**Background**
A school-supplies company sells science kits to schools through a large catalogue house and renews its range every year. It wants a wooden hydraulic excavator arm kit. Pupils aged ten and over build it, then work its boom and stick by hand to see how water passes on force. The maker is a laser-cutting shop for thin sheet. It has no assembly staff, so the kits leave as loose parts.

**Goals**
- Two separate movements, boom and stick, each worked by a pair of 5 ml syringes joined by water.
- Scoop from the table at least 40 mm ahead of the base, and raise the teeth at least 120 mm above the table.
- Carry 20 g while standing free.
- Withstand 3 N at the teeth, in or out, with a hand on the base.
- Go together without glue, using simple hand tools.

**Constraints**
- 20,000 kits a year.
- Base no larger than 160 x 100 mm. Dry mass no more than 120 g, with syringes and hoses.
- All wooden parts come in one sheet of at most 330 x 270 mm, to suit the box.
- The syringes are the company's stock type, ISO 7886-1 with a Luer slip nozzle. The barrel is 14 mm outside, 12.4 mm bore and 60 mm long. The finger flange is 24 x 17.2 x 1.9 mm. The thumb disc is 15.5 mm across and 1.6 mm thick, on a plunger with crossed ribs 1.2 mm thick.
- After friction, a working syringe gives 10 N in normal use and 20 N when a pupil pushes hard. The water circuit must hold 3 bar.
- Indoor classroom use, with some spilt water.

# The design

## What a 5 ml syringe can do

The bore gives 121 mm² of piston, so 5 ml is 5000 / 121 = 41.4 mm of travel. Both movements must fit in that. Pushing gives 10 N, or 20 N at most. Pulling works by suction, and one atmosphere on 121 mm² is only 12 N before friction. The heavy work, lifting the boom and curling the stick, must therefore be done by pushing.

The load cases are:
- 20 g on the bucket's lip at full reach, standing free
- 3 N on the lip, either way, with the base held
- 20 N from a cylinder with the bucket caught near the table
- 3 bar in the water

## Where the cylinders go

| Choice | Taken | Alternative | Why it loses |
|---|---|---|---|
| Boom cylinder | Below the boom, pushes to lift | Above, pulls to lift | Suction stops at 12 N |
| Barrel mounting | Swings in a cradle | Fixed to the tower | The cylinder's axis turns from about 30° to 60° as the boom rises |
| Cradle pivot | 17.5 mm beside the syringe's axis | On the axis, behind the nozzle | The nozzle tip is 71.5 mm from the flange and the hose needs room too, so the pivot moves from 66 to 80 mm or more and every cylinder grows |
| Tower position | 26.5 mm behind the base's middle | In the middle | The load would hang 126 mm past the front edge instead of 100 |

The stick cylinder lies above the boom and pushes the stick's tail, which curls the bucket inward. Its cradle shares the boom's pivot rod.

The offset pivot has a price. It puts a side force of 17.5/133 to 17.5/92 of the thrust, 13 to 19%, on the plunger's outer end. With the boom high, the piston is 82 mm from the rod at that end and only about 15 mm inside the barrel's mouth. The plunger then bears on the mouth with 0.13 x 82 / 15 = 0.7 of its thrust, and drags there; whether 10 N still reaches the rod is to be tested.

## Sharing 41 mm of travel

The boom pivot is 110.5 mm above the table. The lower cradle pivots 70.5 mm below it and 7 mm ahead. The boom cylinder takes hold 79 mm along a 117 mm boom. From 6° below level to 43° above, it moves 40.0 mm. The stick's tail lever is 32.5 mm, and 38° to 110° below the boom's line takes 38.6 mm.

| Axis | Lever | Torque at 10 N | Needed for weight and payload |
|---|---|---|---|
| Boom | 59 mm low, 33 mm high | 0.59 to 0.33 N m | 0.09 N m |
| Stick | 25 to 33 mm | 0.25 to 0.33 N m | 0.04 N m |

There is no gearing, because equal bores give one-to-one travel. Piston friction has to hold the pose, against 90 / 41 = 2.2 N at the boom cylinder in full reach and up to 90 / 33 = 2.7 N with the boom high; that is to be tested.

With the stick open, the bucket meets the table about 54 mm ahead of the base. At full height the teeth are at 143 mm with the stick open, and at 83 mm with it curled to hold a load.

## One sheet for the whole arm

All 24 wooden pieces are 2.5 mm plywood. A single thickness lets them share one press-out sheet. They cover about 42,000 mm², and a 300 x 240 sheet has 72,000. Routing would need a cutter under 1.2 mm for the narrowest slit and would leave round corners in every slot. The laser cuts both and needs no tooling.

| Piece | Material | Process |
|---|---|---|
| Base, tower, boom, stick, bucket plates, cradles, clamps | Plywood 2.5 | Laser cut |
| Pivot rods, 5 | Steel C45, 2 x 42, nickel plated | Wire straightened, cut, chamfered |
| Retainers, 17 | LDPE | Injection moulded |
| Bucket spacer | PA6 tube, 6 mm | Cut to length |
| Syringes, hoses, washers, screws | – | Bought |

Tabs are 0.2 mm longer than their slots and hold by friction. The base's slots are also 0.1 mm narrower than the sheet, because the tower foot is the hardest-pulled joint. At 20 N a caught bucket is held down with up to 20 x 59 / 151 = 7.8 N. About the front of the foot that pulls 7.8 x 132.5 / 18.5 = 56 N on the two tabs.

## Holding a syringe with flat plates

Two cheeks stand 14.1 mm apart astride the 14 mm barrel. The finger flange passes through a slot in each, and a tie keeps the pair parallel. At the other end, two small plates take the thumb disc in slots. The plates stand 1.8 mm apart, with one plunger rib between them and the other in a slit. The syringes stay unmodified.

## Stacking across the rods

On the boom's pivot rod, the tie (14.1), two cheeks, two boom bars and two 2 mm nylon washers add up to 28.1 mm in a 28.7 mm tower. Each piece is located by its neighbours, with 0.6 mm of play in all. Holes are 2.3 mm for the 2 mm rods. Plain wood is enough at 10 N / (2 x 2.5) = 2 MPa, as a 2 mm pin crushes such plywood at about 0.11 x 500 / 2^0.3 = 45 MPa (EN 1995-1-1).

The stick's tail rod is bent most: 10 N x 11.5 mm / 0.785 mm³ = 146 MPa at peak thrust, which is low for drawn C45, with its yield of at least 500 MPa. In the wood, the stick sides carry most, about 5 MPa at their pivot and 7 MPa where they back the bucket. If only a third of the plies run along the stick, that is 3 x 7 = 21 MPa in them, and basswood breaks at about 60.

## A bucket without its own cylinder

The stick's web runs on and widens into the bucket's roof. Two panels and a toothed lip close the back between two side plates. Two small roof tabs alone would let the bucket twist, so a prong on each stick side backs the first panel. A nylon spacer and two screws hold the side plates together.

## Hoses, assembly and service

Each soft PVC hose, 3 x 4.5 mm, is stretched over two nozzles and hangs free, so it follows its cradle.

The arm is built from the middle outward:
1. Put cheeks, tie and clamp plates on each working syringe.
2. Set the two inner retainers on the stick's pivot rod to depth, in the slot in the base's rear edge. Add the boom bars on their rods, then the stick, then the bucket.
3. Close the tower round the arm and press on the base.
4. Fill each hand syringe and hose, drive out the air and connect. The two barrels of a circuit hold 5 ml at most between them.

Retainers pull off for repair. A worn syringe comes out with its cradle and clamp plates once its rods are drawn, and these then pull off it.

## Check against the brief

The model that follows still lacks the longer levers asked for below. Neither it nor the kit can be released without them, or before the buyer has answered on the height.

| Target | Verdict |
|---|---|
| Two movements, 5 ml pairs | Met: 40.0 and 38.6 of 41.4 mm |
| Scoop 40 mm ahead, raise 120 mm | Scoop met: about 54 mm, though the bucket's sides touch the table first and hold the teeth 0.5 mm up. Height met with the bucket empty, 143 mm; missed with the stick curled round a load, 83 mm. A boom pivot 120 - 83 = 37 mm higher would need more travel to reach the table, and the boom has 1.4 mm left; the buyer is to be asked whether the 120 mm must hold with a load |
| 20 g standing free | To be tested: estimated to tip at about 23 g |
| 3 N at the teeth | Missed along the whole of the stick's travel, and with the boom high. The load line passes 108 mm from the stick's pivot, so the stick cylinder needs 3 x 108 / 25 = 13 N with the stick open and 3 x 108 / 27 = 12 N with it curled. Against a pull out, that takes more than the normal 10 N, though a hard push gives 20. Against a push in, only suction holds it, 12 N at most. Even at the longest lever, the arm's weight and payload can bring a push in to (3 x 108 + 40) / 33 = 11 N. The boom cylinder needs up to 3 x 142 / 58 = 7.3 N at table level, but 3 x 142 / 33 = 12.9 N with the boom high. With the arm's weight and payload added, the levers must nowhere fall below (3 x 108 + 40) / 10 = 36.4 mm on the stick and (3 x 142 + 90) / 10 = 51.6 mm on the boom; that costs swing, so scoop, height and the pull on the tower foot have to be worked out again. Grip of the bucket's tabs to be tested, and whether suction holds 10 N of its 12 |
| 20 N push | Rods and plates met: 146 of 500 MPa in the steel, 21 of 60 in the wood. Tower foot, 56 N with the present levers, to be tested |
| 3 bar | To be tested: 20 N makes 1.7 bar. At 3 bar a hose end is pushed off with 0.3 x 12.6 = 3.8 N |
| No glue, simple tools | Tools met: there is no glue, and a screwdriver is the only one needed. The two retainers inside the boom on the stick's pivot rod must be set to depth before the boom is closed, with 0.1 mm of play a side, which is too fine to set by eye. A slot 11.45 mm deep in the base's rear edge is their gauge: the rod's end stops at its bottom and the retainer on the edge. That sets their outer faces 42 - 2 x 11.45 = 19.1 mm apart. Whether pupils can seat the tight tabs by hand is to be tested |
| Base 160 x 100 | Met: 140 x 86 |
| 120 g dry | Met: 87 g in plywood of 0.5 g/cm³, about 106 g at 0.68 |
| One sheet, 330 x 270 | Area met; the nest is to be proven |
| 20,000 a year | Laser time to be tested on the full sheet; not costed |
| Spilt water | To be tested: the plywood is bare and can swell in its slots if left wet |

Weak spots that stay open:
- The tipping margin is thin. A 1 mm steel plate under the base would cure it but weighs 94 g, which breaks the mass limit. If the arm tips with 20 g, the base must reach 10 mm further forward, which leaves the scoop 44 mm ahead.
- The bucket is fixed to the stick, so it tips with the boom and can spill part of a full load at the top. If 20 g of sand doesn't stay in, the lip must be turned further inward.
- At the lowest boom angles the stick must be curled, or the bucket meets the table first.
- Return strokes rely on suction, so air in the line weakens them; they are to be tried on lines that pupils have filled.
- Friction tabs loosen if the kit is taken apart often; how many rebuilds they bear must be found by test.

design.py (build123d, millimetres) builds the pieces and their assembly, and ends with product, the parts list, where each made piece names the folder of its shop programs. Its other words: bodies: what moves as one, the first standing still; joins: how the copies of a body hold; joints: a tree, each at 0 in the pose drawn; after: joints that move first; loops: pins that close a linkage; couples: gears, screws, belts and cables; cables: drawn only; order: each copy with the way it comes from, and how far; show: about six seconds of the product at work; slings: cloth or cord fast to two bodies; carries: the load of its use; yearly: how many are made in a year; spec: the ratings, loads, sizes and flows of such a product; drives: what moves each axis; tools: tool points with their payload.

FILE: design.py
"""Plywood hydraulic excavator arm: a boom and a stick, each worked by a pair of 5 ml syringes."""

from math import acos, asin, atan2, cos, degrees, hypot, pi, radians, sin, sqrt, tan

from build123d import *


# ---- Sheet and fits
PLY = 2.5  # basswood craft plywood; the slots are cut to the sheet's true thickness
GRIP = 0.2  # a tab is this much longer than its slot
FOOT_PINCH = 0.1  # the base's slots are this much narrower than the sheet, and grip the tower's tabs by their broad faces too
SYRINGE_GRIP = 0.1  # of the slots on a flange or thumb disc; the stack on each rod also keeps the plates on
TAB_LEAD = 0.4  # lead-in on a tab's corners
SIDE_PLAY = 0.1  # between neighbours that are pushed together on a rod
FORK_PLAY = 0.2  # a side, where the boom turns in the tower and in the stick
CORNER_R = 3

# ---- Nibs: the stubs of the bridges that hold each piece in the kit's press-out sheet, near these points of its outline
NIB_R = 0.2
BASE_NIBS = [(-31, 43), (31, 43), (-31, -43), (31, -43)]
TOWER_NIBS = [(17, 27), (13, 92), (-15, 60)]
BOOM_NIBS = [(-25, 7), (-105, 7), (-65, -7)]
STICK_NIBS = [(14, 6), (-50, 6), (34, -6)]
BUCKET_NIBS = [(12, -1), (18, 21), (-26, -3)]
CHEEK_NIBS = [(-23, 25), (-57, 25), (-40, 10)]
CLAMP_NIBS = [(4, 7), (4, -7)]
LIP_NIBS = [(-11, 21), (-11, -21)]
WEB_NIBS = [(-20, 0), (-80, 18), (-80, -18)]
PANEL_NIB_AT = 12  # staggered along the seams, and no higher than a seam is wide

# ---- Pivot rods and retainers
ROD_D, ROD_L, ROD_CHAMFER = 2, 42, 0.3
PIVOT_HOLE = ROD_D + 0.3  # running play
RETAINER_D, RETAINER_L, RETAINER_R = 5.5, 3.2, 0.5
RETAINER_LEAD = 0.6  # the dished mouth
RETAINER_BORE = ROD_D + 0.1
RING_D, RING_W, RING_RAMP = ROD_D - 0.2, 0.8, 0.4  # the ring in a retainer's bore that grips the rod
ROD_B_SHIFT, END_RETAINER_Y = -2.5, -18.5  # rod B has one outer retainer, as its head
WASHER_D, WASHER_BORE, WASHER_T = 6, 2.2, 2  # stock M2 nylon spacers between the boom and the tower

# ---- Base and tower
BASE_L, BASE_W, BASE_R = 140, 86, 10
TOWER_X = 26.5
TOWER_H, TOWER_FOOT, TOWER_TOP, TOWER_R = 117.5, 37, 24, 5
FOOT_TAB, WIDE_TAB, SMALL_TAB = 20, 11, 5.5
FLOOR_L, FLOOR_H = 28, 12.5  # the floor's front edge
O_HEIGHT = 108
A_AHEAD, A_HEIGHT = 7, 37.5

# ---- Boom
BOOM_L, BOOM_PIN, BOOM_W, BOOM_END = 117, 79, 14.5, 6

# ---- Stick, measured from rod E
STICK_W = 12.5
STICK_LEVER, STICK_TAIL, STICK_NOSE = 32.5, 40.5, 90.5
STICK_SLOTS = (25.5, 64)
WEB_START, WEB_SHOULDER = 20, 80
PRONG_R = 0.8  # the tip of the prong under the bucket's roof

# ---- Bucket: roof, panels and lip stand round one centre, at angles from the roof
BUCKET_GAP = 43
BUCKET_AT, BUCKET_R, PANEL_R = 88, 26, 22
BUCKET_BROW = 15
BUCKET_HORN, BUCKET_THROAT, BUCKET_TIP = (24.5, 10), (4.5, -8), (-10, -31)
HORN_R = 5
ROOF_TAB_AT = 1.5
PANEL_W, PANEL_ANGLE = 16, 45
SEAM = 0.1  # between roof, panels and lip: all three seams are closed alike, too fine for sand
LIP_R, LIP_ANGLE, LIP_TAB_AT, LIP_FRONT = 23, 125, 7.5, 17
TEETH, TOOTH_L, TOOTH_LAND, OUTER_FLANK = 10, 4, 0.5, 7
SPACER_AT, SPACER_D = (-13, 5.5), 6
SPACER_BORE = 2  # pilot for a 2.6 tapping screw
SCREW_D, SCREW_L, SCREW_HOLE = 2.6, 12, 2.9
SCREW_HEAD_D, SCREW_HEAD_H = 4.9, 2.15

# ---- Syringe, ISO 7886-1, 5 ml
BARREL_D, BORE, BARREL_L, CONE_L = 14, 12.4, 60, 2.5
FLANGE_T, FLANGE_L, FLANGE_W, FLANGE_TAPER = 1.9, 24, 17.5, 8
LUER_D, LUER_L, LUER_TAPER, LUER_BORE = 4, 9, 0.06, 2  # Luer slip cone, ISO 80369-7
TICKS, TICK_ML, TICK_W, TICK_DEPTH, TICK_SHORT, TICK_LONG = 25, 0.2, 0.4, 0.2, 5, 9
DISC_D, DISC_T = 15.5, 1.6
RIB_T, RIB_W, NECK_W, NECK_L, NECK_RUN = 1.2, 11.8, 8.5, 10, 6
BUTTON_D, BUTTON_NECK, BUTTON_STEP = 7, 4.5, 1.5
BACKING_D, BEAD_D, BEAD_L = 12, 12.1, 2  # the plunger's backing disc, and the bead that stops the piston at the barrel's mouth
PISTON_L, SEAL_W, SEAL_GROOVE = 5.5, 1.4, 0.5
SEAL_SQUEEZE = 0.1  # a side

# ---- Soft PVC hoses, and the points through which each curves from its cylinder to its hand syringe
HOSE_D, HOSE_BORE = 4.5, 3
CUFF_D, CUFF_L, CUFF_RUN = 5.6, 8, 2  # the end that is stretched over a Luer cone, and its run back to size
CUFF_SQUEEZE = 0.15  # a side, as drawn; the free bore is 0.6 a side under the cone
WATER_D = 1.8  # the clear way through the nozzles
BOOM_HOSE = [(81, -11, 11), (108, -33, 3), (121, -66, 3), (112, -98, 3), (85, -120, 4), (49, -128, 6)]
STICK_HOSE = [(87, -9, 81), (102, -20, 58), (107, -38, 31), (89, -58, 10), (56, -71, 3), (22, -75, 4)]

# ---- Cradle cheeks and clamp plates: both end in the same slotted head
HEAD_L, HEAD_W, STRIP_W = 7, 21.5, 15
CHEEK_GAP = BARREL_D + 0.1
CHEEK_REACH, CHEEK_OFFSET, LUG_W, LUG_R = 66, 17.5, 11, 5
TIE_AT = 5  # the tie between the lugs, from the rod toward the barrel
FLANGE_SLOT = 15.5  # the flange's tapered wing seats in it
CLAMP_REACH, CLAMP_END, DISC_SLOT = 10.5, 6, 16.5
CLAMP_GAP = 1.8  # the plunger's upright rib lies between the plates

# ---- Widths across the arm. On rod O cheeks, boom bars and washers fill the tower, so each is located by its neighbours
BOOM_GAP = CHEEK_GAP + 2 * (PLY + SIDE_PLAY)
TOWER_GAP = BOOM_GAP + 2 * (PLY + WASHER_T + FORK_PLAY)
STICK_GAP = BOOM_GAP + 2 * (PLY + FORK_PLAY)
RETAINER_DEPTH = (ROD_L - BOOM_GAP) / 2 + SIDE_PLAY  # from rod E's ends to its inner retainers; a slot this deep in the base's rear edge is their gauge

# ---- Pose and ranges: the boom above level, the stick below the boom's line
BOOM_ANGLE, BOOM_LOW, BOOM_HIGH = 31, -6, 43  # low: the curled bucket is all but on the base; high: the hand piston is home, and the cylinder at the end of its 5 ml scale
STICK_ANGLE, STICK_OPEN, STICK_CURLED = 77.5, 38, 110  # open: the piston is home just before the two clamps meet; curled: the hand piston is home
HAND_HEADING = -9.5
STICK_HAND_AT, BOOM_HAND_AT = (-22.5, -69), (1, -122)  # the barrels' shoulders on the table

THUMB_FORCE, THUMB_PEAK = 10, 20  # newtons that a cylinder gives, after the friction of both pistons and of the plunger in the barrel's mouth
TEST_BAR = 3  # what a syringe holds
PAYLOAD_KG = 0.02  # standing free
DIG_N = 3  # at the teeth, either way, with a hand on the base
BOOM_MOMENT, STICK_MOMENT = 90, 40  # N mm of the arm's weight and the payload, at full reach


# ---- Linkage
def toward(start, length, angle):
    """The point (x, z) at that length from start, forward and up at that angle."""
    return start[0] - length * cos(radians(angle)), start[1] + length * sin(radians(angle))


PIN_O = (TOWER_X, PLY + O_HEIGHT)
PIN_A = (TOWER_X - A_AHEAD, PLY + A_HEIGHT)


def pin_b(boom):
    return toward(PIN_O, BOOM_PIN, boom)


def pin_c(stick):
    return toward(toward(PIN_O, BOOM_L, BOOM_ANGLE), -STICK_LEVER, BOOM_ANGLE - stick)


def cylinder(foot, head):
    """Length along the syringe's axis, and the axis's angle, of a cylinder between two rods."""
    dx, dz = foot[0] - head[0], head[1] - foot[1]
    return sqrt(dx**2 + dz**2 - CHEEK_OFFSET**2), degrees(atan2(dz, dx) - asin(CHEEK_OFFSET / hypot(dx, dz)))


PIN_B, PIN_C, PIN_E = pin_b(BOOM_ANGLE), pin_c(STICK_ANGLE), toward(PIN_O, BOOM_L, BOOM_ANGLE)
BOOM_RAM, BOOM_RAM_ANGLE = cylinder(PIN_A, PIN_B)
STICK_RAM, STICK_RAM_ANGLE = cylinder(PIN_O, PIN_C)
RAM_CLOSED = cylinder(PIN_O, pin_c(STICK_OPEN))[0]  # the piston is home when the stick is open
BOOM_STROKE = [cylinder(PIN_A, pin_b(a))[0] - BOOM_RAM for a in (BOOM_LOW, BOOM_HIGH)]
STICK_STROKE = [cylinder(PIN_O, pin_c(a))[0] - STICK_RAM for a in (STICK_OPEN, STICK_CURLED)]
DISC_CLOSED = RAM_CLOSED - CHEEK_REACH - CLAMP_REACH  # flange to thumb disc, piston home
WALL = (BARREL_D - BORE) / 2
STEM_L = DISC_CLOSED + BARREL_L - WALL - PISTON_L  # thumb disc to the piston's back
NOZZLE_ROOT = BARREL_L + CONE_L
NOZZLE_TIP = NOZZLE_ROOT + LUER_L
PISTON_AREA = pi * BORE**2 / 4


# ---- The bucket's seams: the panels meet at their inner edges, and the roof and the lip each lap a panel's end
def lap(radius, step):
    """How far a plate at that radius reaches from its own middle line toward a panel that stands the step further round."""
    return ((radius - PLY / 2) * sin(radians(step)) - PANEL_W / 2 - SEAM) / cos(radians(step))


PANEL_INSIDE = PANEL_R - PLY / 2
PANEL_ANGLES = (PANEL_ANGLE, PANEL_ANGLE + 2 * degrees(atan2(PANEL_W / 2 + SEAM / 2, PANEL_INSIDE)))
WEB_END = BUCKET_AT + lap(PANEL_R, PANEL_ANGLE)
LIP_BACK = LIP_TAB_AT + lap(LIP_R, LIP_ANGLE - PANEL_ANGLES[1])


def on_first_panel(depth):
    """The point of the first panel's inner face at that depth under the stick's middle line."""
    return -BUCKET_AT - (PANEL_INSIDE - (PANEL_R - depth) * cos(radians(PANEL_ANGLE))) / sin(radians(PANEL_ANGLE)), -depth


# ---- Plywood pieces, each flat on z = 0
def on_edge(outline, points):
    """The points of the outline that lie nearest to the given ones."""
    return [outline.face().outer_wire().closest_points(Vertex(*p, 0))[0] for p in points]


def tab_corners(outline, *gaps):
    """The outer corners of the tabs that pass through two side plates with that gap."""
    return [v for v in outline.vertices() for gap in gaps if abs(abs(v.Y) - gap / 2 - PLY) < 1e-6]


def make_base():
    with BuildPart() as base:
        with BuildSketch() as outline:
            RectangleRounded(BASE_L, BASE_W, BASE_R)
            with Locations((TOWER_X, 0)), GridLocations(0, TOWER_GAP + PLY, 1, 2):
                Rectangle(FOOT_TAB - GRIP, PLY - FOOT_PINCH, mode=Mode.SUBTRACT)
            with Locations((BASE_L / 2, 0)):  # the gauge slot for rod E's inner retainers
                Rectangle(RETAINER_DEPTH, PIVOT_HOLE, align=(Align.MAX, Align.CENTER), mode=Mode.SUBTRACT)
            with Locations(*on_edge(outline, BASE_NIBS)):
                Circle(NIB_R)
        extrude(amount=PLY)
    return base.part


def make_tower_side():
    with BuildPart() as side:
        with BuildSketch() as outline:
            Polygon((-TOWER_FOOT / 2, 0), (TOWER_FOOT / 2, 0), (TOWER_TOP / 2, TOWER_H), (-TOWER_TOP / 2, TOWER_H), align=None)
            fillet(outline.vertices().group_by(Axis.Y)[-1], TOWER_R)
            Rectangle(FOOT_TAB, PLY, align=(Align.CENTER, Align.MAX))
            chamfer(outline.vertices().group_by(Axis.Y)[0], TAB_LEAD)
            with Locations((0, FLOOR_H)):
                Rectangle(WIDE_TAB - GRIP, PLY, mode=Mode.SUBTRACT)
            with Locations((0, O_HEIGHT), (-A_AHEAD, A_HEIGHT)):
                Circle(PIVOT_HOLE / 2, mode=Mode.SUBTRACT)
            with Locations(*on_edge(outline, TOWER_NIBS)):
                Circle(NIB_R)
        extrude(amount=PLY)
    return side.part


def make_tower_floor():
    with BuildPart() as floor:
        with BuildSketch() as outline:
            Rectangle(FLOOR_L, TOWER_GAP)
            Rectangle(WIDE_TAB, TOWER_GAP + 2 * PLY)
            chamfer(tab_corners(outline, TOWER_GAP), TAB_LEAD)
            with GridLocations(FLOOR_L, 0, 2, 1):  # nibs
                Circle(NIB_R)
        extrude(amount=PLY)
    return floor.part


def make_boom_bar():
    with BuildPart() as bar:
        with BuildSketch() as outline:
            with Locations((-BOOM_L / 2, 0)):
                RectangleRounded(BOOM_L + 2 * BOOM_END, BOOM_W, CORNER_R)
            with Locations((0, 0), (-BOOM_PIN, 0), (-BOOM_L, 0)):
                Circle(PIVOT_HOLE / 2, mode=Mode.SUBTRACT)
            with Locations(*on_edge(outline, BOOM_NIBS)):
                Circle(NIB_R)
        extrude(amount=PLY)
    return bar.part


def make_stick_side():
    """The bucket's first panel lies between the roof's front edge and the prong, so a push on the teeth either way doesn't twist the roof's tabs."""
    with BuildPart() as side:
        with BuildSketch() as outline:
            with Locations(((STICK_TAIL - STICK_NOSE) / 2, 0)):
                RectangleRounded(STICK_TAIL + STICK_NOSE, STICK_W, CORNER_R)
            Polygon((-WEB_SHOULDER, -STICK_W / 2), (-WEB_SHOULDER, -PLY / 2), on_first_panel(PLY / 2), on_first_panel(STICK_W / 2), align=None)  # the prong
            fillet(outline.vertices().sort_by(Axis.X)[0], PRONG_R)
            with Locations(*[(-at, 0) for at in STICK_SLOTS]):
                Rectangle(WIDE_TAB - GRIP, PLY, mode=Mode.SUBTRACT)
            with Locations((-WEB_SHOULDER, 0)):  # the notch takes the bucket's roof
                Rectangle(WEB_END - WEB_SHOULDER, PLY, align=(Align.MAX, Align.CENTER), mode=Mode.SUBTRACT)
            with Locations((0, 0), (STICK_LEVER, 0)):
                Circle(PIVOT_HOLE / 2, mode=Mode.SUBTRACT)
            with Locations(*on_edge(outline, STICK_NIBS)):
                Circle(NIB_R)
        extrude(amount=PLY)
    return side.part


def make_stick_web():
    """Spaces the stick's sides, and widens into the bucket's roof."""
    with BuildPart() as web:
        with BuildSketch() as outline:
            with Locations((-WEB_END, 0)):
                Rectangle(WEB_END - WEB_START, STICK_GAP, align=(Align.MIN, Align.CENTER))
                Rectangle(WEB_END - WEB_SHOULDER, BUCKET_GAP, align=(Align.MIN, Align.CENTER))
            with Locations(*[(-at, 0) for at in STICK_SLOTS]):
                Rectangle(WIDE_TAB, STICK_GAP + 2 * PLY)
            with Locations((ROOF_TAB_AT - BUCKET_AT, 0)):
                Rectangle(SMALL_TAB, BUCKET_GAP + 2 * PLY)
            chamfer(tab_corners(outline, STICK_GAP, BUCKET_GAP), TAB_LEAD)
            with Locations(*on_edge(outline, WEB_NIBS)):
                Circle(NIB_R)
        extrude(amount=PLY)
    return web.part


def make_bucket_side():
    heel = degrees(atan2(BUCKET_TIP[1], BUCKET_TIP[0]) - acos(BUCKET_R / hypot(*BUCKET_TIP))) % 360
    slots = [Pos(ROOF_TAB_AT, PANEL_R), *[Rot(0, 0, a) * Pos(0, PANEL_R) for a in PANEL_ANGLES], Rot(0, 0, LIP_ANGLE) * Pos(-LIP_TAB_AT, LIP_R)]
    with BuildPart() as side:
        with BuildSketch() as outline:
            with BuildLine():
                back = CenterArc((0, 0), BUCKET_R, 90, heel - 90)
                Line(back @ 1, BUCKET_TIP)
                ThreePointArc(BUCKET_TIP, BUCKET_THROAT, BUCKET_HORN)
                Polyline(BUCKET_HORN, (BUCKET_BROW, BUCKET_R), back @ 0)
            make_face()
            fillet(outline.vertices().sort_by(Axis.X)[-1], HORN_R)
            with Locations(*slots):
                Rectangle(SMALL_TAB - GRIP, PLY, mode=Mode.SUBTRACT)
            with Locations(SPACER_AT):
                Circle(SCREW_HOLE / 2, mode=Mode.SUBTRACT)
            with Locations(*on_edge(outline, BUCKET_NIBS)):
                Circle(NIB_R)
        extrude(amount=PLY)
    return side.part


def make_bucket_panel():
    with BuildPart() as panel:
        with BuildSketch() as outline:
            Rectangle(PANEL_W, BUCKET_GAP)
            Rectangle(SMALL_TAB, BUCKET_GAP + 2 * PLY)
            chamfer(tab_corners(outline, BUCKET_GAP), TAB_LEAD)
            with Locations(*[(side * (PANEL_W / 2 + SEAM - NIB_R), side * PANEL_NIB_AT) for side in (-1, 1)]):
                Circle(NIB_R)
        extrude(amount=PLY)
    return panel.part


def make_bucket_lip():
    pitch, root, half = BUCKET_GAP / TEETH, TOOTH_L - LIP_FRONT, BUCKET_GAP / 2
    with BuildPart() as lip:
        with BuildSketch() as outline:
            with Locations((root, 0)):
                Rectangle(LIP_BACK - root, BUCKET_GAP, align=(Align.MIN, Align.CENTER))
                with GridLocations(0, pitch, 1, TEETH):
                    Polygon((0, -pitch / 2), (0, pitch / 2), (-TOOTH_L, TOOTH_LAND / 2), (-TOOTH_L, -TOOTH_LAND / 2), align=None)
            for side in (-1, 1):  # the outer teeth have a longer outer flank
                corner = [(-LIP_FRONT, half - (pitch - TOOTH_LAND) / 2), (OUTER_FLANK - LIP_FRONT, half), (-LIP_FRONT, half)]
                Polygon(*[(x, side * y) for x, y in corner][::side], align=None, mode=Mode.SUBTRACT)
            Rectangle(SMALL_TAB, BUCKET_GAP + 2 * PLY)
            chamfer(tab_corners(outline, BUCKET_GAP), TAB_LEAD)
            with Locations(*on_edge(outline, LIP_NIBS), (LIP_BACK + SEAM - NIB_R, 0)):
                Circle(NIB_R)
        extrude(amount=PLY)
    return lip.part


def make_cradle_cheek():
    """Holds the barrel's flange in its slot; the lug sets the rod beside the nozzle."""
    top, under, half = CHEEK_OFFSET + STRIP_W / 2, CHEEK_OFFSET - STRIP_W / 2, LUG_W / 2
    with BuildPart() as cheek:
        with BuildSketch() as outline:
            Polygon((-half, -half), (half, -half), (half, top), (-CHEEK_REACH, top), (-CHEEK_REACH, under), (-half, under), align=None)
            fillet(outline.vertices().sort_by_distance((-half, under, 0))[0], LUG_R)
            fillet(outline.vertices().group_by(Axis.Y)[0], CORNER_R)  # the lug's end
            fillet(outline.vertices().sort_by_distance((half, top, 0))[0], CORNER_R)
            with Locations((-CHEEK_REACH, CHEEK_OFFSET)):
                RectangleRounded(HEAD_L, HEAD_W, CORNER_R)
                Rectangle(FLANGE_T - SYRINGE_GRIP, FLANGE_SLOT, mode=Mode.SUBTRACT)
            with Locations((0, TIE_AT)):  # the tie's slot
                Rectangle(SMALL_TAB - GRIP, PLY, mode=Mode.SUBTRACT)
            Circle(PIVOT_HOLE / 2, mode=Mode.SUBTRACT)
            with Locations(*on_edge(outline, CHEEK_NIBS)):
                Circle(NIB_R)
        extrude(amount=PLY)
    return cheek.part


def make_cradle_tie():
    """Joins the lugs of two cheeks; its shoulders keep them parallel, and so their heads on the flange."""
    with BuildPart() as tie:
        with BuildSketch() as outline:
            Rectangle(LUG_W, CHEEK_GAP)
            Rectangle(SMALL_TAB, CHEEK_GAP + 2 * PLY)
            chamfer(tab_corners(outline, CHEEK_GAP), TAB_LEAD)
            with GridLocations(LUG_W, 0, 2, 1):  # nibs
                Circle(NIB_R)
        extrude(amount=PLY)
    return tie.part


def make_clamp_plate():
    """The slot takes the plunger's thumb disc, the slit its cross rib."""
    with BuildPart() as plate:
        with BuildSketch() as outline:
            with Locations((-CLAMP_END, 0)):
                Rectangle(CLAMP_END + CLAMP_REACH, STRIP_W, align=(Align.MIN, Align.CENTER))
            fillet(outline.vertices().group_by(Axis.X)[0], CORNER_R)
            with Locations((CLAMP_REACH, 0)):
                RectangleRounded(HEAD_L, HEAD_W, CORNER_R)
                Rectangle(DISC_T - SYRINGE_GRIP, DISC_SLOT, mode=Mode.SUBTRACT)
                Rectangle(HEAD_L, RIB_T, align=(Align.MIN, Align.CENTER), mode=Mode.SUBTRACT)
            Circle(PIVOT_HOLE / 2, mode=Mode.SUBTRACT)
            with Locations(*on_edge(outline, CLAMP_NIBS)):
                Circle(NIB_R)
        extrude(amount=PLY)
    return plate.part


# ---- Round pieces, each along z from 0
def make_pivot_rod():
    with BuildPart() as rod:
        with BuildSketch():
            Circle(ROD_D / 2)
        extrude(amount=ROD_L)
        chamfer(rod.edges().filter_by(GeomType.CIRCLE), ROD_CHAMFER)
    return rod.part


def make_retainer():
    foot = RING_W / 2 + RING_RAMP
    with BuildPart() as retainer:
        with BuildSketch(Plane.XZ) as section:
            with Locations((RETAINER_BORE / 2, 0)):
                Rectangle((RETAINER_D - RETAINER_BORE) / 2, RETAINER_L, align=Align.MIN)
            fillet(section.vertices().group_by(Axis.X)[-1], RETAINER_R)
            chamfer(section.vertices().group_by(Axis.X)[0], RETAINER_LEAD)
            with Locations((0, RETAINER_L / 2)):
                Polygon((RING_D / 2, RING_W / 2), (RING_D / 2, -RING_W / 2), (RETAINER_BORE / 2, -foot), (RETAINER_BORE / 2, foot), align=None)
        revolve(axis=Axis.Z)
    return retainer.part


def make_bucket_spacer():
    with BuildPart() as spacer:
        with BuildSketch():
            Circle(SPACER_D / 2)
            Circle(SPACER_BORE / 2, mode=Mode.SUBTRACT)
        extrude(amount=BUCKET_GAP)
    return spacer.part


# ---- Bought pieces
def make_bucket_screw():
    r, head, point = SCREW_D / 2, SCREW_HEAD_D / 2, 0.8 * SCREW_D
    with BuildPart() as screw:
        with BuildSketch(Plane.XZ) as section:
            Polygon((0, -SCREW_L), (0.2 * r, -SCREW_L), (r, point - SCREW_L), (r, 0), (head, 0), (head, SCREW_HEAD_H), (0, SCREW_HEAD_H), align=None)
            fillet(section.vertices().sort_by_distance((head, SCREW_HEAD_H, 0))[0], SCREW_HEAD_H / 2)
        revolve(axis=Axis.Z)
        with BuildSketch(Plane.XY.offset(SCREW_HEAD_H)):  # cross recess
            Rectangle(SCREW_D, SCREW_D / 4)
            Rectangle(SCREW_D / 4, SCREW_D)
        extrude(amount=-SCREW_HEAD_H / 2, mode=Mode.SUBTRACT)
    return screw.part


def make_boom_washer():
    with BuildPart() as washer:
        with BuildSketch():
            Circle(WASHER_D / 2)
            Circle(WASHER_BORE / 2, mode=Mode.SUBTRACT)
        extrude(amount=WASHER_T)
    return washer.part


def make_barrel():
    """Along x from the middle of the finger flange to the nozzle."""
    back, root_r = -FLANGE_T / 2, (LUER_D + LUER_TAPER * LUER_L) / 2
    wing = FLANGE_W / 2 - FLANGE_L / 2 * tan(radians(FLANGE_TAPER))
    tick_pitch = TICK_ML * 1000 / PISTON_AREA
    with BuildPart() as barrel:
        with BuildSketch(Plane.YZ.offset(back)) as flange:
            Polygon((FLANGE_L / 2, wing), (0, FLANGE_W / 2), (-FLANGE_L / 2, wing), (-FLANGE_L / 2, -wing), (0, -FLANGE_W / 2), (FLANGE_L / 2, -wing), align=None)
            fillet(flange.vertices().group_by(Axis.X)[1], BARREL_D)
            Circle(FLANGE_L / 2, mode=Mode.INTERSECT)
            Circle(BORE / 2, mode=Mode.SUBTRACT)
        extrude(amount=FLANGE_T)
        with BuildSketch():
            Polygon((back, BORE / 2), (back + BEAD_L, BEAD_D / 2), (back + 2 * BEAD_L, BORE / 2), (BARREL_L - WALL, BORE / 2),
                    (NOZZLE_ROOT - WALL, LUER_BORE / 2), (NOZZLE_TIP, LUER_BORE / 2), (NOZZLE_TIP, LUER_D / 2),
                    (NOZZLE_ROOT, root_r), (BARREL_L, BARREL_D / 2), (back, BARREL_D / 2), align=None)
        revolve(axis=Axis.X)
        for length, every in ((TICK_SHORT, 1), (TICK_LONG, 5)):  # the scale
            with BuildSketch(*[Plane.YZ.offset(BARREL_L - WALL - k * tick_pitch) for k in range(every, TICKS + 1, every)]):
                with Locations((0, BARREL_D / 2)):
                    Rectangle(length, BARREL_D)
                Circle(BARREL_D / 2 - TICK_DEPTH, mode=Mode.SUBTRACT)
            extrude(amount=TICK_W, mode=Mode.SUBTRACT)
    return barrel.part


def button(x):
    """Half section of the plunger's head, on which the piston is buttoned."""
    return [(x, BUTTON_NECK / 2), (x + BUTTON_STEP, BUTTON_NECK / 2), (x + BUTTON_STEP, BUTTON_D / 2), (x + 2 * BUTTON_STEP, BUTTON_D / 2), (x + 2 * BUTTON_STEP, 0)]


def make_plunger():
    """Along x from the middle of the thumb disc."""
    rib = [(0, NECK_W / 2), (NECK_L, NECK_W / 2), (NECK_L + NECK_RUN, RIB_W / 2), (STEM_L, RIB_W / 2)]
    with BuildPart() as plunger:
        with BuildSketch(Plane.XY, Plane.XZ):
            Polygon(*[(x, -y) for x, y in rib], *rib[::-1], align=None)
        extrude(amount=RIB_T / 2, both=True)
        with BuildSketch(Plane.YZ):
            Circle(DISC_D / 2)
        extrude(amount=DISC_T / 2, both=True)
        with BuildSketch():
            Polygon((STEM_L - RIB_T, 0), (STEM_L - RIB_T, BACKING_D / 2), (STEM_L, BACKING_D / 2), *button(STEM_L), align=None)
        revolve(axis=Axis.X)
    return plunger.part


def make_piston():
    """Along x from its back: two sealing ribs and a cone."""
    core, crest = BORE / 2 - SEAL_GROOVE, BORE / 2 + SEAL_SQUEEZE
    cone_foot = PISTON_L + CONE_L * SEAL_GROOVE / (BORE / 2 - LUER_BORE / 2)
    with BuildPart() as piston:
        with BuildSketch():
            Polygon((0, core), *button(0), (PISTON_L + CONE_L, 0), (PISTON_L + CONE_L, LUER_BORE / 2), (cone_foot, core), align=None)
            with Locations((SEAL_W, crest - SEAL_W / 2), (PISTON_L - SEAL_W / 2, crest - SEAL_W / 2)):
                Circle(SEAL_W / 2)
        revolve(axis=Axis.X)
    return piston.part


def hose(work, hand, bends):
    """A hose as it lies between two barrels, in the frame of the first; each cuff grips a Luer slip cone, ISO 80369-7."""
    far, mouth, neck = work.inverse() * hand, NOZZLE_TIP - CUFF_L, NOZZLE_TIP + CUFF_RUN
    tip_r = LUER_D / 2 - CUFF_SQUEEZE
    with BuildPart() as tube:
        with BuildLine() as run:
            Spline((neck, 0, 0), *[point(work.inverse(), *p) for p in bends], point(far, neck), tangents=[(1, 0, 0), way(far, -1)], tangent_scalars=(1, 1))
        with BuildSketch(Plane.YZ.offset(neck)):
            Circle(HOSE_D / 2)
            Circle(HOSE_BORE / 2, mode=Mode.SUBTRACT)
        sweep(path=run.line)
        for end in (Plane.XY, Plane(far)):
            with BuildSketch(end):
                Polygon((mouth, tip_r + LUER_TAPER * CUFF_L / 2), (NOZZLE_TIP, tip_r), (neck, HOSE_BORE / 2),
                        (neck, HOSE_D / 2), (NOZZLE_TIP, CUFF_D / 2), (mouth, CUFF_D / 2), align=None)
            revolve(axis=Axis(end.origin, end.x_dir))
    return tube.part


def make_boom_hose():
    return hose(BARRELS[0], BARRELS[2], BOOM_HOSE)


def make_stick_hose():
    return hose(BARRELS[1], BARRELS[3], STICK_HOSE)


# ---- Places
def point(place, x=0, y=0, z=0):
    return tuple((place * Pos(x, y, z)).position)


def way(place, x=0, y=0, z=0):
    return tuple((place * Pos(x, y, z)).position - place.position)


def link(pin, angle):
    """A link's frame on its rod: it reaches along -x, raised by the angle."""
    return Pos(pin[0], 0, pin[1]) * Rot(0, angle, 0)


def pair(frame, gap):
    """Two upright plates with that gap between them, the one at -y first."""
    return [frame * Pos(0, y, 0) * Rot(90, 0, 0) for y in (-gap / 2, gap / 2 + PLY)]


def across(frame):
    """A cross plate, its middle plane in the frame."""
    return frame * Pos(0, 0, -PLY / 2)


def on_rod(pin, y):
    """A round piece on a rod's axis, from y toward +y."""
    return Pos(pin[0], y, pin[1]) * Rot(-90, 0, 0)


def flanking(pin, width, length=RETAINER_L):
    """Two retainers or washers that stand that far apart, the one at -y first."""
    return [on_rod(pin, -width / 2 - length), on_rod(pin, width / 2)]


def on_table(shoulder):
    """A hand syringe lies on its flange's edge and its shoulder."""
    flange_r = FLANGE_W / 2 - BARREL_D * (1 / cos(radians(FLANGE_TAPER)) - 1)
    tilt = degrees(atan2(flange_r - BARREL_D / 2, BARREL_L - FLANGE_T / 2))
    return Pos(*shoulder, BARREL_D / 2) * Rot(0, 0, HAND_HEADING) * Rot(0, tilt, 0) * Pos(-BARREL_L, 0, 0)

TOWER = Pos(TOWER_X, 0, PLY)
BOOM = link(PIN_O, BOOM_ANGLE)
STICK = link(PIN_E, BOOM_ANGLE - STICK_ANGLE)
BUCKET = STICK * Pos(-BUCKET_AT, 0, -PANEL_R)
LIP = BUCKET * Rot(0, -LIP_ANGLE, 0) * Pos(-LIP_TAB_AT, 0, LIP_R)
SPACER = BUCKET * Pos(SPACER_AT[0], 0, SPACER_AT[1])
CRADLES = [link(PIN_A, BOOM_RAM_ANGLE), link(PIN_O, STICK_RAM_ANGLE)]
CLAMPS = [link(PIN_B, BOOM_RAM_ANGLE), link(PIN_C, STICK_RAM_ANGLE)]
# Syringes 1 and 2 are the boom's and the stick's cylinders, 3 and 4 their hand pumps.
BARRELS = [cradle * Pos(-CHEEK_REACH, 0, CHEEK_OFFSET) * Rot(180, 0, 0) for cradle in CRADLES] + [on_table(BOOM_HAND_AT), on_table(STICK_HAND_AT)]
HAND_OUT = [BOOM_STROKE[1], STICK_STROKE[1]]  # filled for the whole range: a hand piston is home only at its axis's far end
PLUNGER_OUT = [BOOM_RAM - RAM_CLOSED, STICK_RAM - RAM_CLOSED, *HAND_OUT]
PLUNGERS = [barrel * Pos(-DISC_CLOSED - out, 0, 0) for barrel, out in zip(BARRELS, PLUNGER_OUT)]
OUTSIDE = 2 * (PLY + SIDE_PLAY)
RODS = [on_rod(pin, shift - ROD_L / 2) for pin, shift in ((PIN_O, 0), (PIN_A, 0), (PIN_B, ROD_B_SHIFT), (PIN_E, 0), (PIN_C, 0))]
RETAINERS = [
    *flanking(PIN_O, TOWER_GAP + OUTSIDE),  # 1, 2
    *flanking(PIN_A, TOWER_GAP + OUTSIDE),  # 3, 4
    *flanking(PIN_A, CHEEK_GAP + OUTSIDE),  # 5, 6 centre the lower cradle and keep it shut
    *flanking(PIN_B, CLAMP_GAP + OUTSIDE),  # 7, 8
    on_rod(PIN_B, END_RETAINER_Y - RETAINER_L),  # 9
    *flanking(PIN_E, BOOM_GAP - 2 * (SIDE_PLAY + RETAINER_L)),  # 10, 11
    *flanking(PIN_E, STICK_GAP + OUTSIDE),  # 12, 13
    *flanking(PIN_C, CLAMP_GAP + OUTSIDE),  # 14, 15
    *flanking(PIN_C, STICK_GAP + OUTSIDE),  # 16, 17
]

if __name__ == "__main__":
    tower_side, boom_bar, stick_side = make_tower_side(), make_boom_bar(), make_stick_side()
    bucket_side, bucket_panel, bucket_screw = make_bucket_side(), make_bucket_panel(), make_bucket_screw()
    cheek, clamp_plate, rod, retainer = make_cradle_cheek(), make_clamp_plate(), make_pivot_rod(), make_retainer()
    tie, washer = make_cradle_tie(), make_boom_washer()
    barrel, plunger, piston = make_barrel(), make_plunger(), make_piston()
    assembly = Compound(children=[
        Location((0, 0, 0)) * make_base(),  # Base-1
        *[place * tower_side for place in pair(TOWER, TOWER_GAP)],  # Tower side
        across(TOWER * Pos(0, 0, FLOOR_H)) * make_tower_floor(),  # Tower floor-1
        *[place * boom_bar for place in pair(BOOM, BOOM_GAP)],  # Boom bar
        *[place * stick_side for place in pair(STICK, STICK_GAP)],  # Stick side
        across(STICK) * make_stick_web(),  # Stick web-1
        *[place * bucket_side for place in pair(BUCKET, BUCKET_GAP)],  # Bucket side
        *[across(BUCKET * Rot(0, -a, 0) * Pos(0, 0, PANEL_R)) * bucket_panel for a in PANEL_ANGLES],  # Bucket panel
        across(LIP) * make_bucket_lip(),  # Bucket lip-1
        SPACER * Pos(0, BUCKET_GAP / 2, 0) * Rot(90, 0, 0) * make_bucket_spacer(),  # Bucket spacer-1
        *[SPACER * Rot(a, 0, 0) * Pos(0, 0, BUCKET_GAP / 2 + PLY) * bucket_screw for a in (90, -90)],  # Bucket screw
        *[place * cheek for cradle in CRADLES for place in pair(cradle, CHEEK_GAP)],  # Cradle cheek
        *[across(cradle * Pos(0, 0, TIE_AT)) * tie for cradle in CRADLES],  # Cradle tie
        *[place * clamp_plate for clamp in CLAMPS for place in pair(clamp, CLAMP_GAP)],  # Clamp plate
        *[place * rod for place in RODS],  # Pivot rod
        *[place * retainer for place in RETAINERS],  # Retainer
        *[place * washer for place in flanking(PIN_O, BOOM_GAP + 2 * PLY, WASHER_T)],  # Boom washer
        *[place * barrel for place in BARRELS],  # Syringe barrel
        *[place * plunger for place in PLUNGERS],  # Syringe plunger
        *[place * Pos(STEM_L, 0, 0) * piston for place in PLUNGERS],  # Syringe piston
        BARRELS[0] * make_boom_hose(),  # Boom hose-1
        BARRELS[1] * make_stick_hose(),  # Stick hose-1
    ])


# ---- Product
def copies(piece, *numbers):
    return [f"{piece}-{n}" for n in numbers]


def xyz(pin):
    return [pin[0], 0, pin[1]]


def syringe(n):
    return [f"Syringe barrel-{n}", f"Syringe plunger-{n}", f"Syringe piston-{n}"]


def from_both_sides(near, far, travel):
    return [{"put": [near], "from": [0, -1, 0], "travel": travel}, {"put": [far], "from": [0, 1, 0], "travel": travel}]


def cylinder_group(name, n, rod, retainers):
    """A syringe in its cradle and its clamp, with the clamp's rod; the retainers are pushed on until they meet the plates."""
    near, far = copies("Cradle cheek", 2 * n - 1, 2 * n)
    return {"group": name, "steps": [
        {"put": syringe(n)},
        {"put": [near], "from": [0, -1, 0], "travel": 10},
        {"put": [f"Cradle tie-{n}"], "from": Y, "travel": 25},
        {"put": [far], "from": Y, "travel": 10},
        *from_both_sides(*copies("Clamp plate", 2 * n - 1, 2 * n), 12),
        {"put": [f"Pivot rod-{rod}"], "from": [0, -1, 0], "travel": 45},
        *from_both_sides(*copies("Retainer", *retainers), 25)]}


def line_steps(name, n):
    """The hose goes onto the hand syringe, both are filled and bled, and the hose goes onto the cylinder. The two barrels hold 5 ml at most between them."""
    return [{"group": name, "steps": [{"put": syringe(n + 2)}, {"put": [f"{name}-1"], "from": way(BARRELS[n + 1], 1), "travel": 10}]},
            {"put": [f"@{name}"], "from": way(BARRELS[n - 1], 1), "travel": 10}]


def water(axis, n, bends):
    """The column of water from the piston of cylinder n, through its hose, to the piston of its hand syringe."""
    face, work, hand = STEM_L + PISTON_L + CONE_L, BARRELS[n - 1], BARRELS[n + 1]
    return {"d": WATER_D, "finish": "clear", "through": [
        [f"{axis} ram", point(PLUNGERS[n - 1], face), way(work, 1)], [f"{axis} cradle", point(work, NOZZLE_TIP), way(work, 1)],
        *[["frame", p] for p in bends],
        ["frame", point(hand, NOZZLE_TIP), way(hand, -1)], [f"{axis} hand plunger", point(PLUNGERS[n + 1], face), way(hand, -1)]]}


def torque(force, stroke, sweep):
    """Newton metres at a joint from a force on the hand plunger, over its mean lever."""
    return round(force * (stroke[1] - stroke[0]) / radians(sweep) / 1000, 2)


PLYWOOD = {"Base": 1, "Tower side": 2, "Tower floor": 1, "Boom bar": 2, "Stick side": 2, "Stick web": 1, "Bucket side": 2, "Bucket panel": 2, "Bucket lip": 1,
           "Cradle cheek": 4, "Cradle tie": 2, "Clamp plate": 4}  # copies on the kit's sheet
HOSE = {"bought": "soft PVC hose 3 x 4.5, 280 long, 3 bar", "material": "TPE", "finish": "clear", "flexible": True, "tube": HOSE_D, "grams": 3}
SYRINGE = "5 ml syringe, Luer slip, ISO 7886-1, as water hydraulic cylinder, bore 12.4 mm, 3 bar"
RETAINERS_ON_ROD = {1: (1, 2), 2: (3, 4, 5, 6), 3: (7, 8, 9), 4: (10, 11, 12, 13), 5: (14, 15, 16, 17)}
BOOM_SWEEP, STICK_SWEEP = BOOM_HIGH - BOOM_LOW, STICK_CURLED - STICK_OPEN
PAYLOAD_N = round(PAYLOAD_KG * 9.81, 1)
Y = [0, 1, 0]

product = {
    "name": "Plywood hydraulic excavator arm kit",
    "yearly": 20000,
    "pieces": {
        **{name: {"folder": name.lower().replace(" ", "_"), "material": "plywood", "finish": "plywood"} for name in PLYWOOD},
        "Pivot rod": {"folder": "pivot_rod", "material": "steel C45", "finish": "nickel"},
        "Retainer": {"folder": "retainer", "material": "LDPE", "finish": "#ff7a14 plastic"},
        "Bucket spacer": {"folder": "bucket_spacer", "material": "PA6", "finish": "white plastic"},
        "Bucket screw": {"bought": "TAPPING 2.6x12", "finish": "blackened steel"},
        "Boom washer": {"bought": "nylon spacer M2, 2.2 x 6 x 2", "material": "PA6", "finish": "white plastic"},
        "Syringe barrel": {"bought": SYRINGE, "material": "PP", "finish": "clear", "grams": 2.2},
        "Syringe plunger": {"bought": SYRINGE, "material": "PP", "finish": "white plastic", "grams": 1.7},
        "Syringe piston": {"bought": SYRINGE, "material": "rubber", "finish": "black rubber", "grams": 0.6},
        "Boom hose": HOSE,
        "Stick hose": HOSE,
    },
    "bodies": {  # each rod is free to turn in all its holes; it is listed with one of its links
        "frame": ["Base-1"],  # with the tower and rod A; also the two hand barrels, though they lie loose on the table
        "boom": [*copies("Boom bar", 1, 2), *copies("Pivot rod", 1, 3, 4), *copies("Retainer", 1, 2, *range(7, 14)), *copies("Boom washer", 1, 2)],
        "stick": [*copies("Stick side", 1, 2), "Stick web-1", *copies("Bucket side", 1, 2), *copies("Bucket panel", 1, 2), "Bucket lip-1", "Bucket spacer-1",
                  *copies("Bucket screw", 1, 2), "Pivot rod-5", *copies("Retainer", *range(14, 18))],
        "boom cradle": [*copies("Cradle cheek", 1, 2), "Cradle tie-1", "Syringe barrel-1"],
        "stick cradle": [*copies("Cradle cheek", 3, 4), "Cradle tie-2", "Syringe barrel-2"],
        "boom ram": [*copies("Clamp plate", 1, 2), *syringe(1)[1:]],
        "stick ram": [*copies("Clamp plate", 3, 4), *syringe(2)[1:]],
        "boom hand plunger": syringe(3)[1:],
        "stick hand plunger": syringe(4)[1:],
    },
    "joins": [
        *[[side, other, "press"] for side in copies("Tower side", 1, 2) for other in ("Base-1", "Tower floor-1")],
        *[["Stick web-1", side, "press"] for side in copies("Stick side", 1, 2) + copies("Bucket side", 1, 2)],
        *[[plate, side, "press"] for plate in (*copies("Bucket panel", 1, 2), "Bucket lip-1") for side in copies("Bucket side", 1, 2)],
        *[[f"Pivot rod-{rod}", f"Retainer-{n}", "press"] for rod, numbers in RETAINERS_ON_ROD.items() for n in numbers],
        *[[f"Syringe barrel-{(n + 1) // 2}", f"Cradle cheek-{n}", "press"] for n in range(1, 5)],
        *[[f"Cradle tie-{(n + 1) // 2}", f"Cradle cheek-{n}", "press"] for n in range(1, 5)],
        *[[f"Syringe plunger-{(n + 1) // 2}", f"Clamp plate-{n}", "press"] for n in range(1, 5)],
        *[["Boom hose-1", barrel, "press"] for barrel in copies("Syringe barrel", 1, 3)],
        *[["Stick hose-1", barrel, "press"] for barrel in copies("Syringe barrel", 2, 4)],
    ],
    "joints": [  # the pistons' friction holds each pose; at low boom angles the table or the base stops the bucket short of the ranges
        {"name": "boom", "type": "hinge", "on": "frame", "moves": "boom", "at": xyz(PIN_O), "axis": Y,
         "range": [BOOM_LOW - BOOM_ANGLE, BOOM_HIGH - BOOM_ANGLE], "after": {"stick": STICK_CURLED - STICK_ANGLE}},
        {"name": "stick", "type": "hinge", "on": "boom", "moves": "stick", "at": xyz(PIN_E), "axis": [0, -1, 0],
         "range": [STICK_OPEN - STICK_ANGLE, STICK_CURLED - STICK_ANGLE]},
        {"name": "boom cradle", "type": "hinge", "on": "frame", "moves": "boom cradle", "at": xyz(PIN_A), "axis": Y},
        {"name": "stick cradle", "type": "hinge", "on": "boom", "moves": "stick cradle", "at": xyz(PIN_O), "axis": Y},
        {"name": "boom ram", "type": "slide", "on": "boom cradle", "moves": "boom ram", "at": point(BARRELS[0]), "axis": way(BARRELS[0], -1), "range": BOOM_STROKE},
        {"name": "stick ram", "type": "slide", "on": "stick cradle", "moves": "stick ram", "at": point(BARRELS[1]), "axis": way(BARRELS[1], -1), "range": STICK_STROKE},
        {"name": "boom hand", "type": "slide", "on": "frame", "moves": "boom hand plunger", "at": point(BARRELS[2]), "axis": way(BARRELS[2], 1), "range": BOOM_STROKE},
        {"name": "stick hand", "type": "slide", "on": "frame", "moves": "stick hand plunger", "at": point(BARRELS[3]), "axis": way(BARRELS[3], 1), "range": STICK_STROKE},
    ],
    "loops": [
        {"between": ["boom ram", "boom"], "at": xyz(PIN_B), "axis": Y},
        {"between": ["stick ram", "stick"], "at": xyz(PIN_C), "axis": Y},
    ],
    "couples": [
        {"follows": "boom hand", "drive": "boom ram", "ratio": 1, "cable": True},
        {"follows": "stick hand", "drive": "stick ram", "ratio": 1, "cable": True},
    ],
    "drives": [  # the torques are those at the mean lever; it runs from 59 to 33 mm on the boom and 25 to 33 on the stick
        {"joint": "boom", "by": syringe(1)[:2], "rated": torque(THUMB_FORCE, BOOM_STROKE, BOOM_SWEEP), "peak": torque(THUMB_PEAK, BOOM_STROKE, BOOM_SWEEP), "speed": 50},
        {"joint": "stick", "by": syringe(2)[:2], "rated": torque(THUMB_FORCE, STICK_STROKE, STICK_SWEEP), "peak": torque(THUMB_PEAK, STICK_STROKE, STICK_SWEEP), "speed": 75},
    ],
    "tools": [{"on": "Bucket lip-1", "at": point(LIP, z=-PLY / 2), "payload_kg": PAYLOAD_KG}],
    "carries": [{"on": ["Bucket lip-1"], "newtons": PAYLOAD_N}],
    # Supply: the user's thumb, through water; there are no electrics. 10 N on a piston of 121 mm2 makes 0.83 bar.
    # Boom: hand syringe 3, the boom hose, cylinder 1. Stick: hand syringe 4, the stick hose, cylinder 2.
    "cables": [water("boom", 1, BOOM_HOSE), water("stick", 2, STICK_HOSE)],
    # The hoses are limp: each is fast on its two nozzles and bends as its cradle swings.
    "slings": [["Boom hose-1", "boom cradle", "frame"], ["Stick hose-1", "stick cradle", "frame"]],
    # The arm is stacked on its rods from the middle outward, so that each piece goes onto a rod or into a slot and stops on its neighbour.
    "order": [
        cylinder_group("stick cylinder", 2, 5, (14, 15)),
        {"put": ["@stick cylinder"]},
        {"put": ["Pivot rod-1"], "from": [0, -1, 0], "travel": 45},
        {"put": ["Boom bar-1"], "from": [0, -1, 0], "travel": 15},
        cylinder_group("boom cylinder", 1, 3, (7, 8)),
        {"put": ["@boom cylinder"], "from": Y, "travel": 45},
        {"group": "rod E", "steps": [{"put": ["Pivot rod-4"]}, *from_both_sides(*copies("Retainer", 10, 11), 15)]},  # pressed to depth in the base's gauge slot, which stops the rod's end
        {"put": ["@rod E"], "from": Y, "travel": 45},
        {"put": ["Boom bar-2"], "from": Y, "travel": 15},
        *from_both_sides(*copies("Boom washer", 1, 2), 10),
        {"put": ["Retainer-9"], "from": [0, -1, 0], "travel": 10},
        {"put": ["Stick side-1"], "from": [0, -1, 0], "travel": 15},
        {"put": ["Stick web-1"], "from": Y, "travel": 45},
        {"put": ["Stick side-2"], "from": Y, "travel": 15},
        *from_both_sides(*copies("Retainer", 12, 13), 10),
        *from_both_sides(*copies("Retainer", 16, 17), 10),
        {"put": ["Bucket side-1"], "from": [0, -1, 0], "travel": 10},
        {"put": ["Bucket spacer-1"], "from": Y, "travel": 50},
        {"put": ["Bucket screw-1"], "from": [0, -1, 0], "travel": 15},
        *[{"put": [plate], "from": Y, "travel": 50} for plate in (*copies("Bucket panel", 1, 2), "Bucket lip-1")],
        {"put": ["Bucket side-2"], "from": Y, "travel": 10},
        {"put": ["Bucket screw-2"], "from": Y, "travel": 15},
        {"put": ["Pivot rod-2"], "from": [0, -1, 0], "travel": 45},
        *from_both_sides(*copies("Retainer", 5, 6), 15),
        {"put": ["Tower side-1"], "from": [0, -1, 0], "travel": 10},
        {"put": ["Tower floor-1"], "from": Y, "travel": 35},
        {"put": ["Tower side-2"], "from": Y, "travel": 10},
        *from_both_sides(*copies("Retainer", 1, 2), 10),
        *from_both_sides(*copies("Retainer", 3, 4), 10),
        {"put": ["Base-1"], "from": [0, 0, -1], "travel": 10},
        *line_steps("Boom hose", 1),
        *line_steps("Stick hose", 2),
    ],
    "show": [
        {"move": {"stick": -38}, "seconds": 0.9},
        {"move": {"boom": -30}, "seconds": 1.1},
        {"move": {"boom": -25, "stick": 2}, "seconds": 0.8},
        {"move": {"boom": -22, "stick": 31}, "seconds": 0.6},
        {"move": {"boom": 12}, "seconds": 1.2},
        {"move": {"stick": -38}, "seconds": 1.1},
        {"move": {"boom": 0, "stick": 0}, "seconds": 0.8},
    ],
    "spec": {
        "grams": 87,
        "use": "toy",
        "loads": [
            {"on": "Bucket lip-1", "newtons": PAYLOAD_N, "way": [0, 0, -1]},
            *[{"on": "Bucket lip-1", "newtons": DIG_N, "way": way(LIP, side), "at": point(LIP, -LIP_FRONT)} for side in (1, -1)],
            {"joint": "boom", "newton_metres": torque(THUMB_FORCE, BOOM_STROKE, BOOM_SWEEP)},
            {"joint": "stick", "newton_metres": torque(THUMB_FORCE, STICK_STROKE, STICK_SWEEP)},
            *[{"in": barrel, "bar": TEST_BAR} for barrel in copies("Syringe barrel", 1, 2, 3, 4)],
        ],
        "work": [
            {"drive": "boom hand", "by": "finger", "out": "boom", "travel": BOOM_SWEEP, "newtons": BOOM_MOMENT},
            {"drive": "stick hand", "by": "finger", "out": "stick", "travel": STICK_SWEEP, "newtons": STICK_MOMENT},
        ],
        "flows": [{"of": "water", "bar": TEST_BAR, "in": point(hand, BARREL_L - CONE_L), "out": point(work, BARREL_L - CONE_L), "bore": WATER_D}
                  for work, hand in zip(BARRELS, BARRELS[2:])],
    },
}
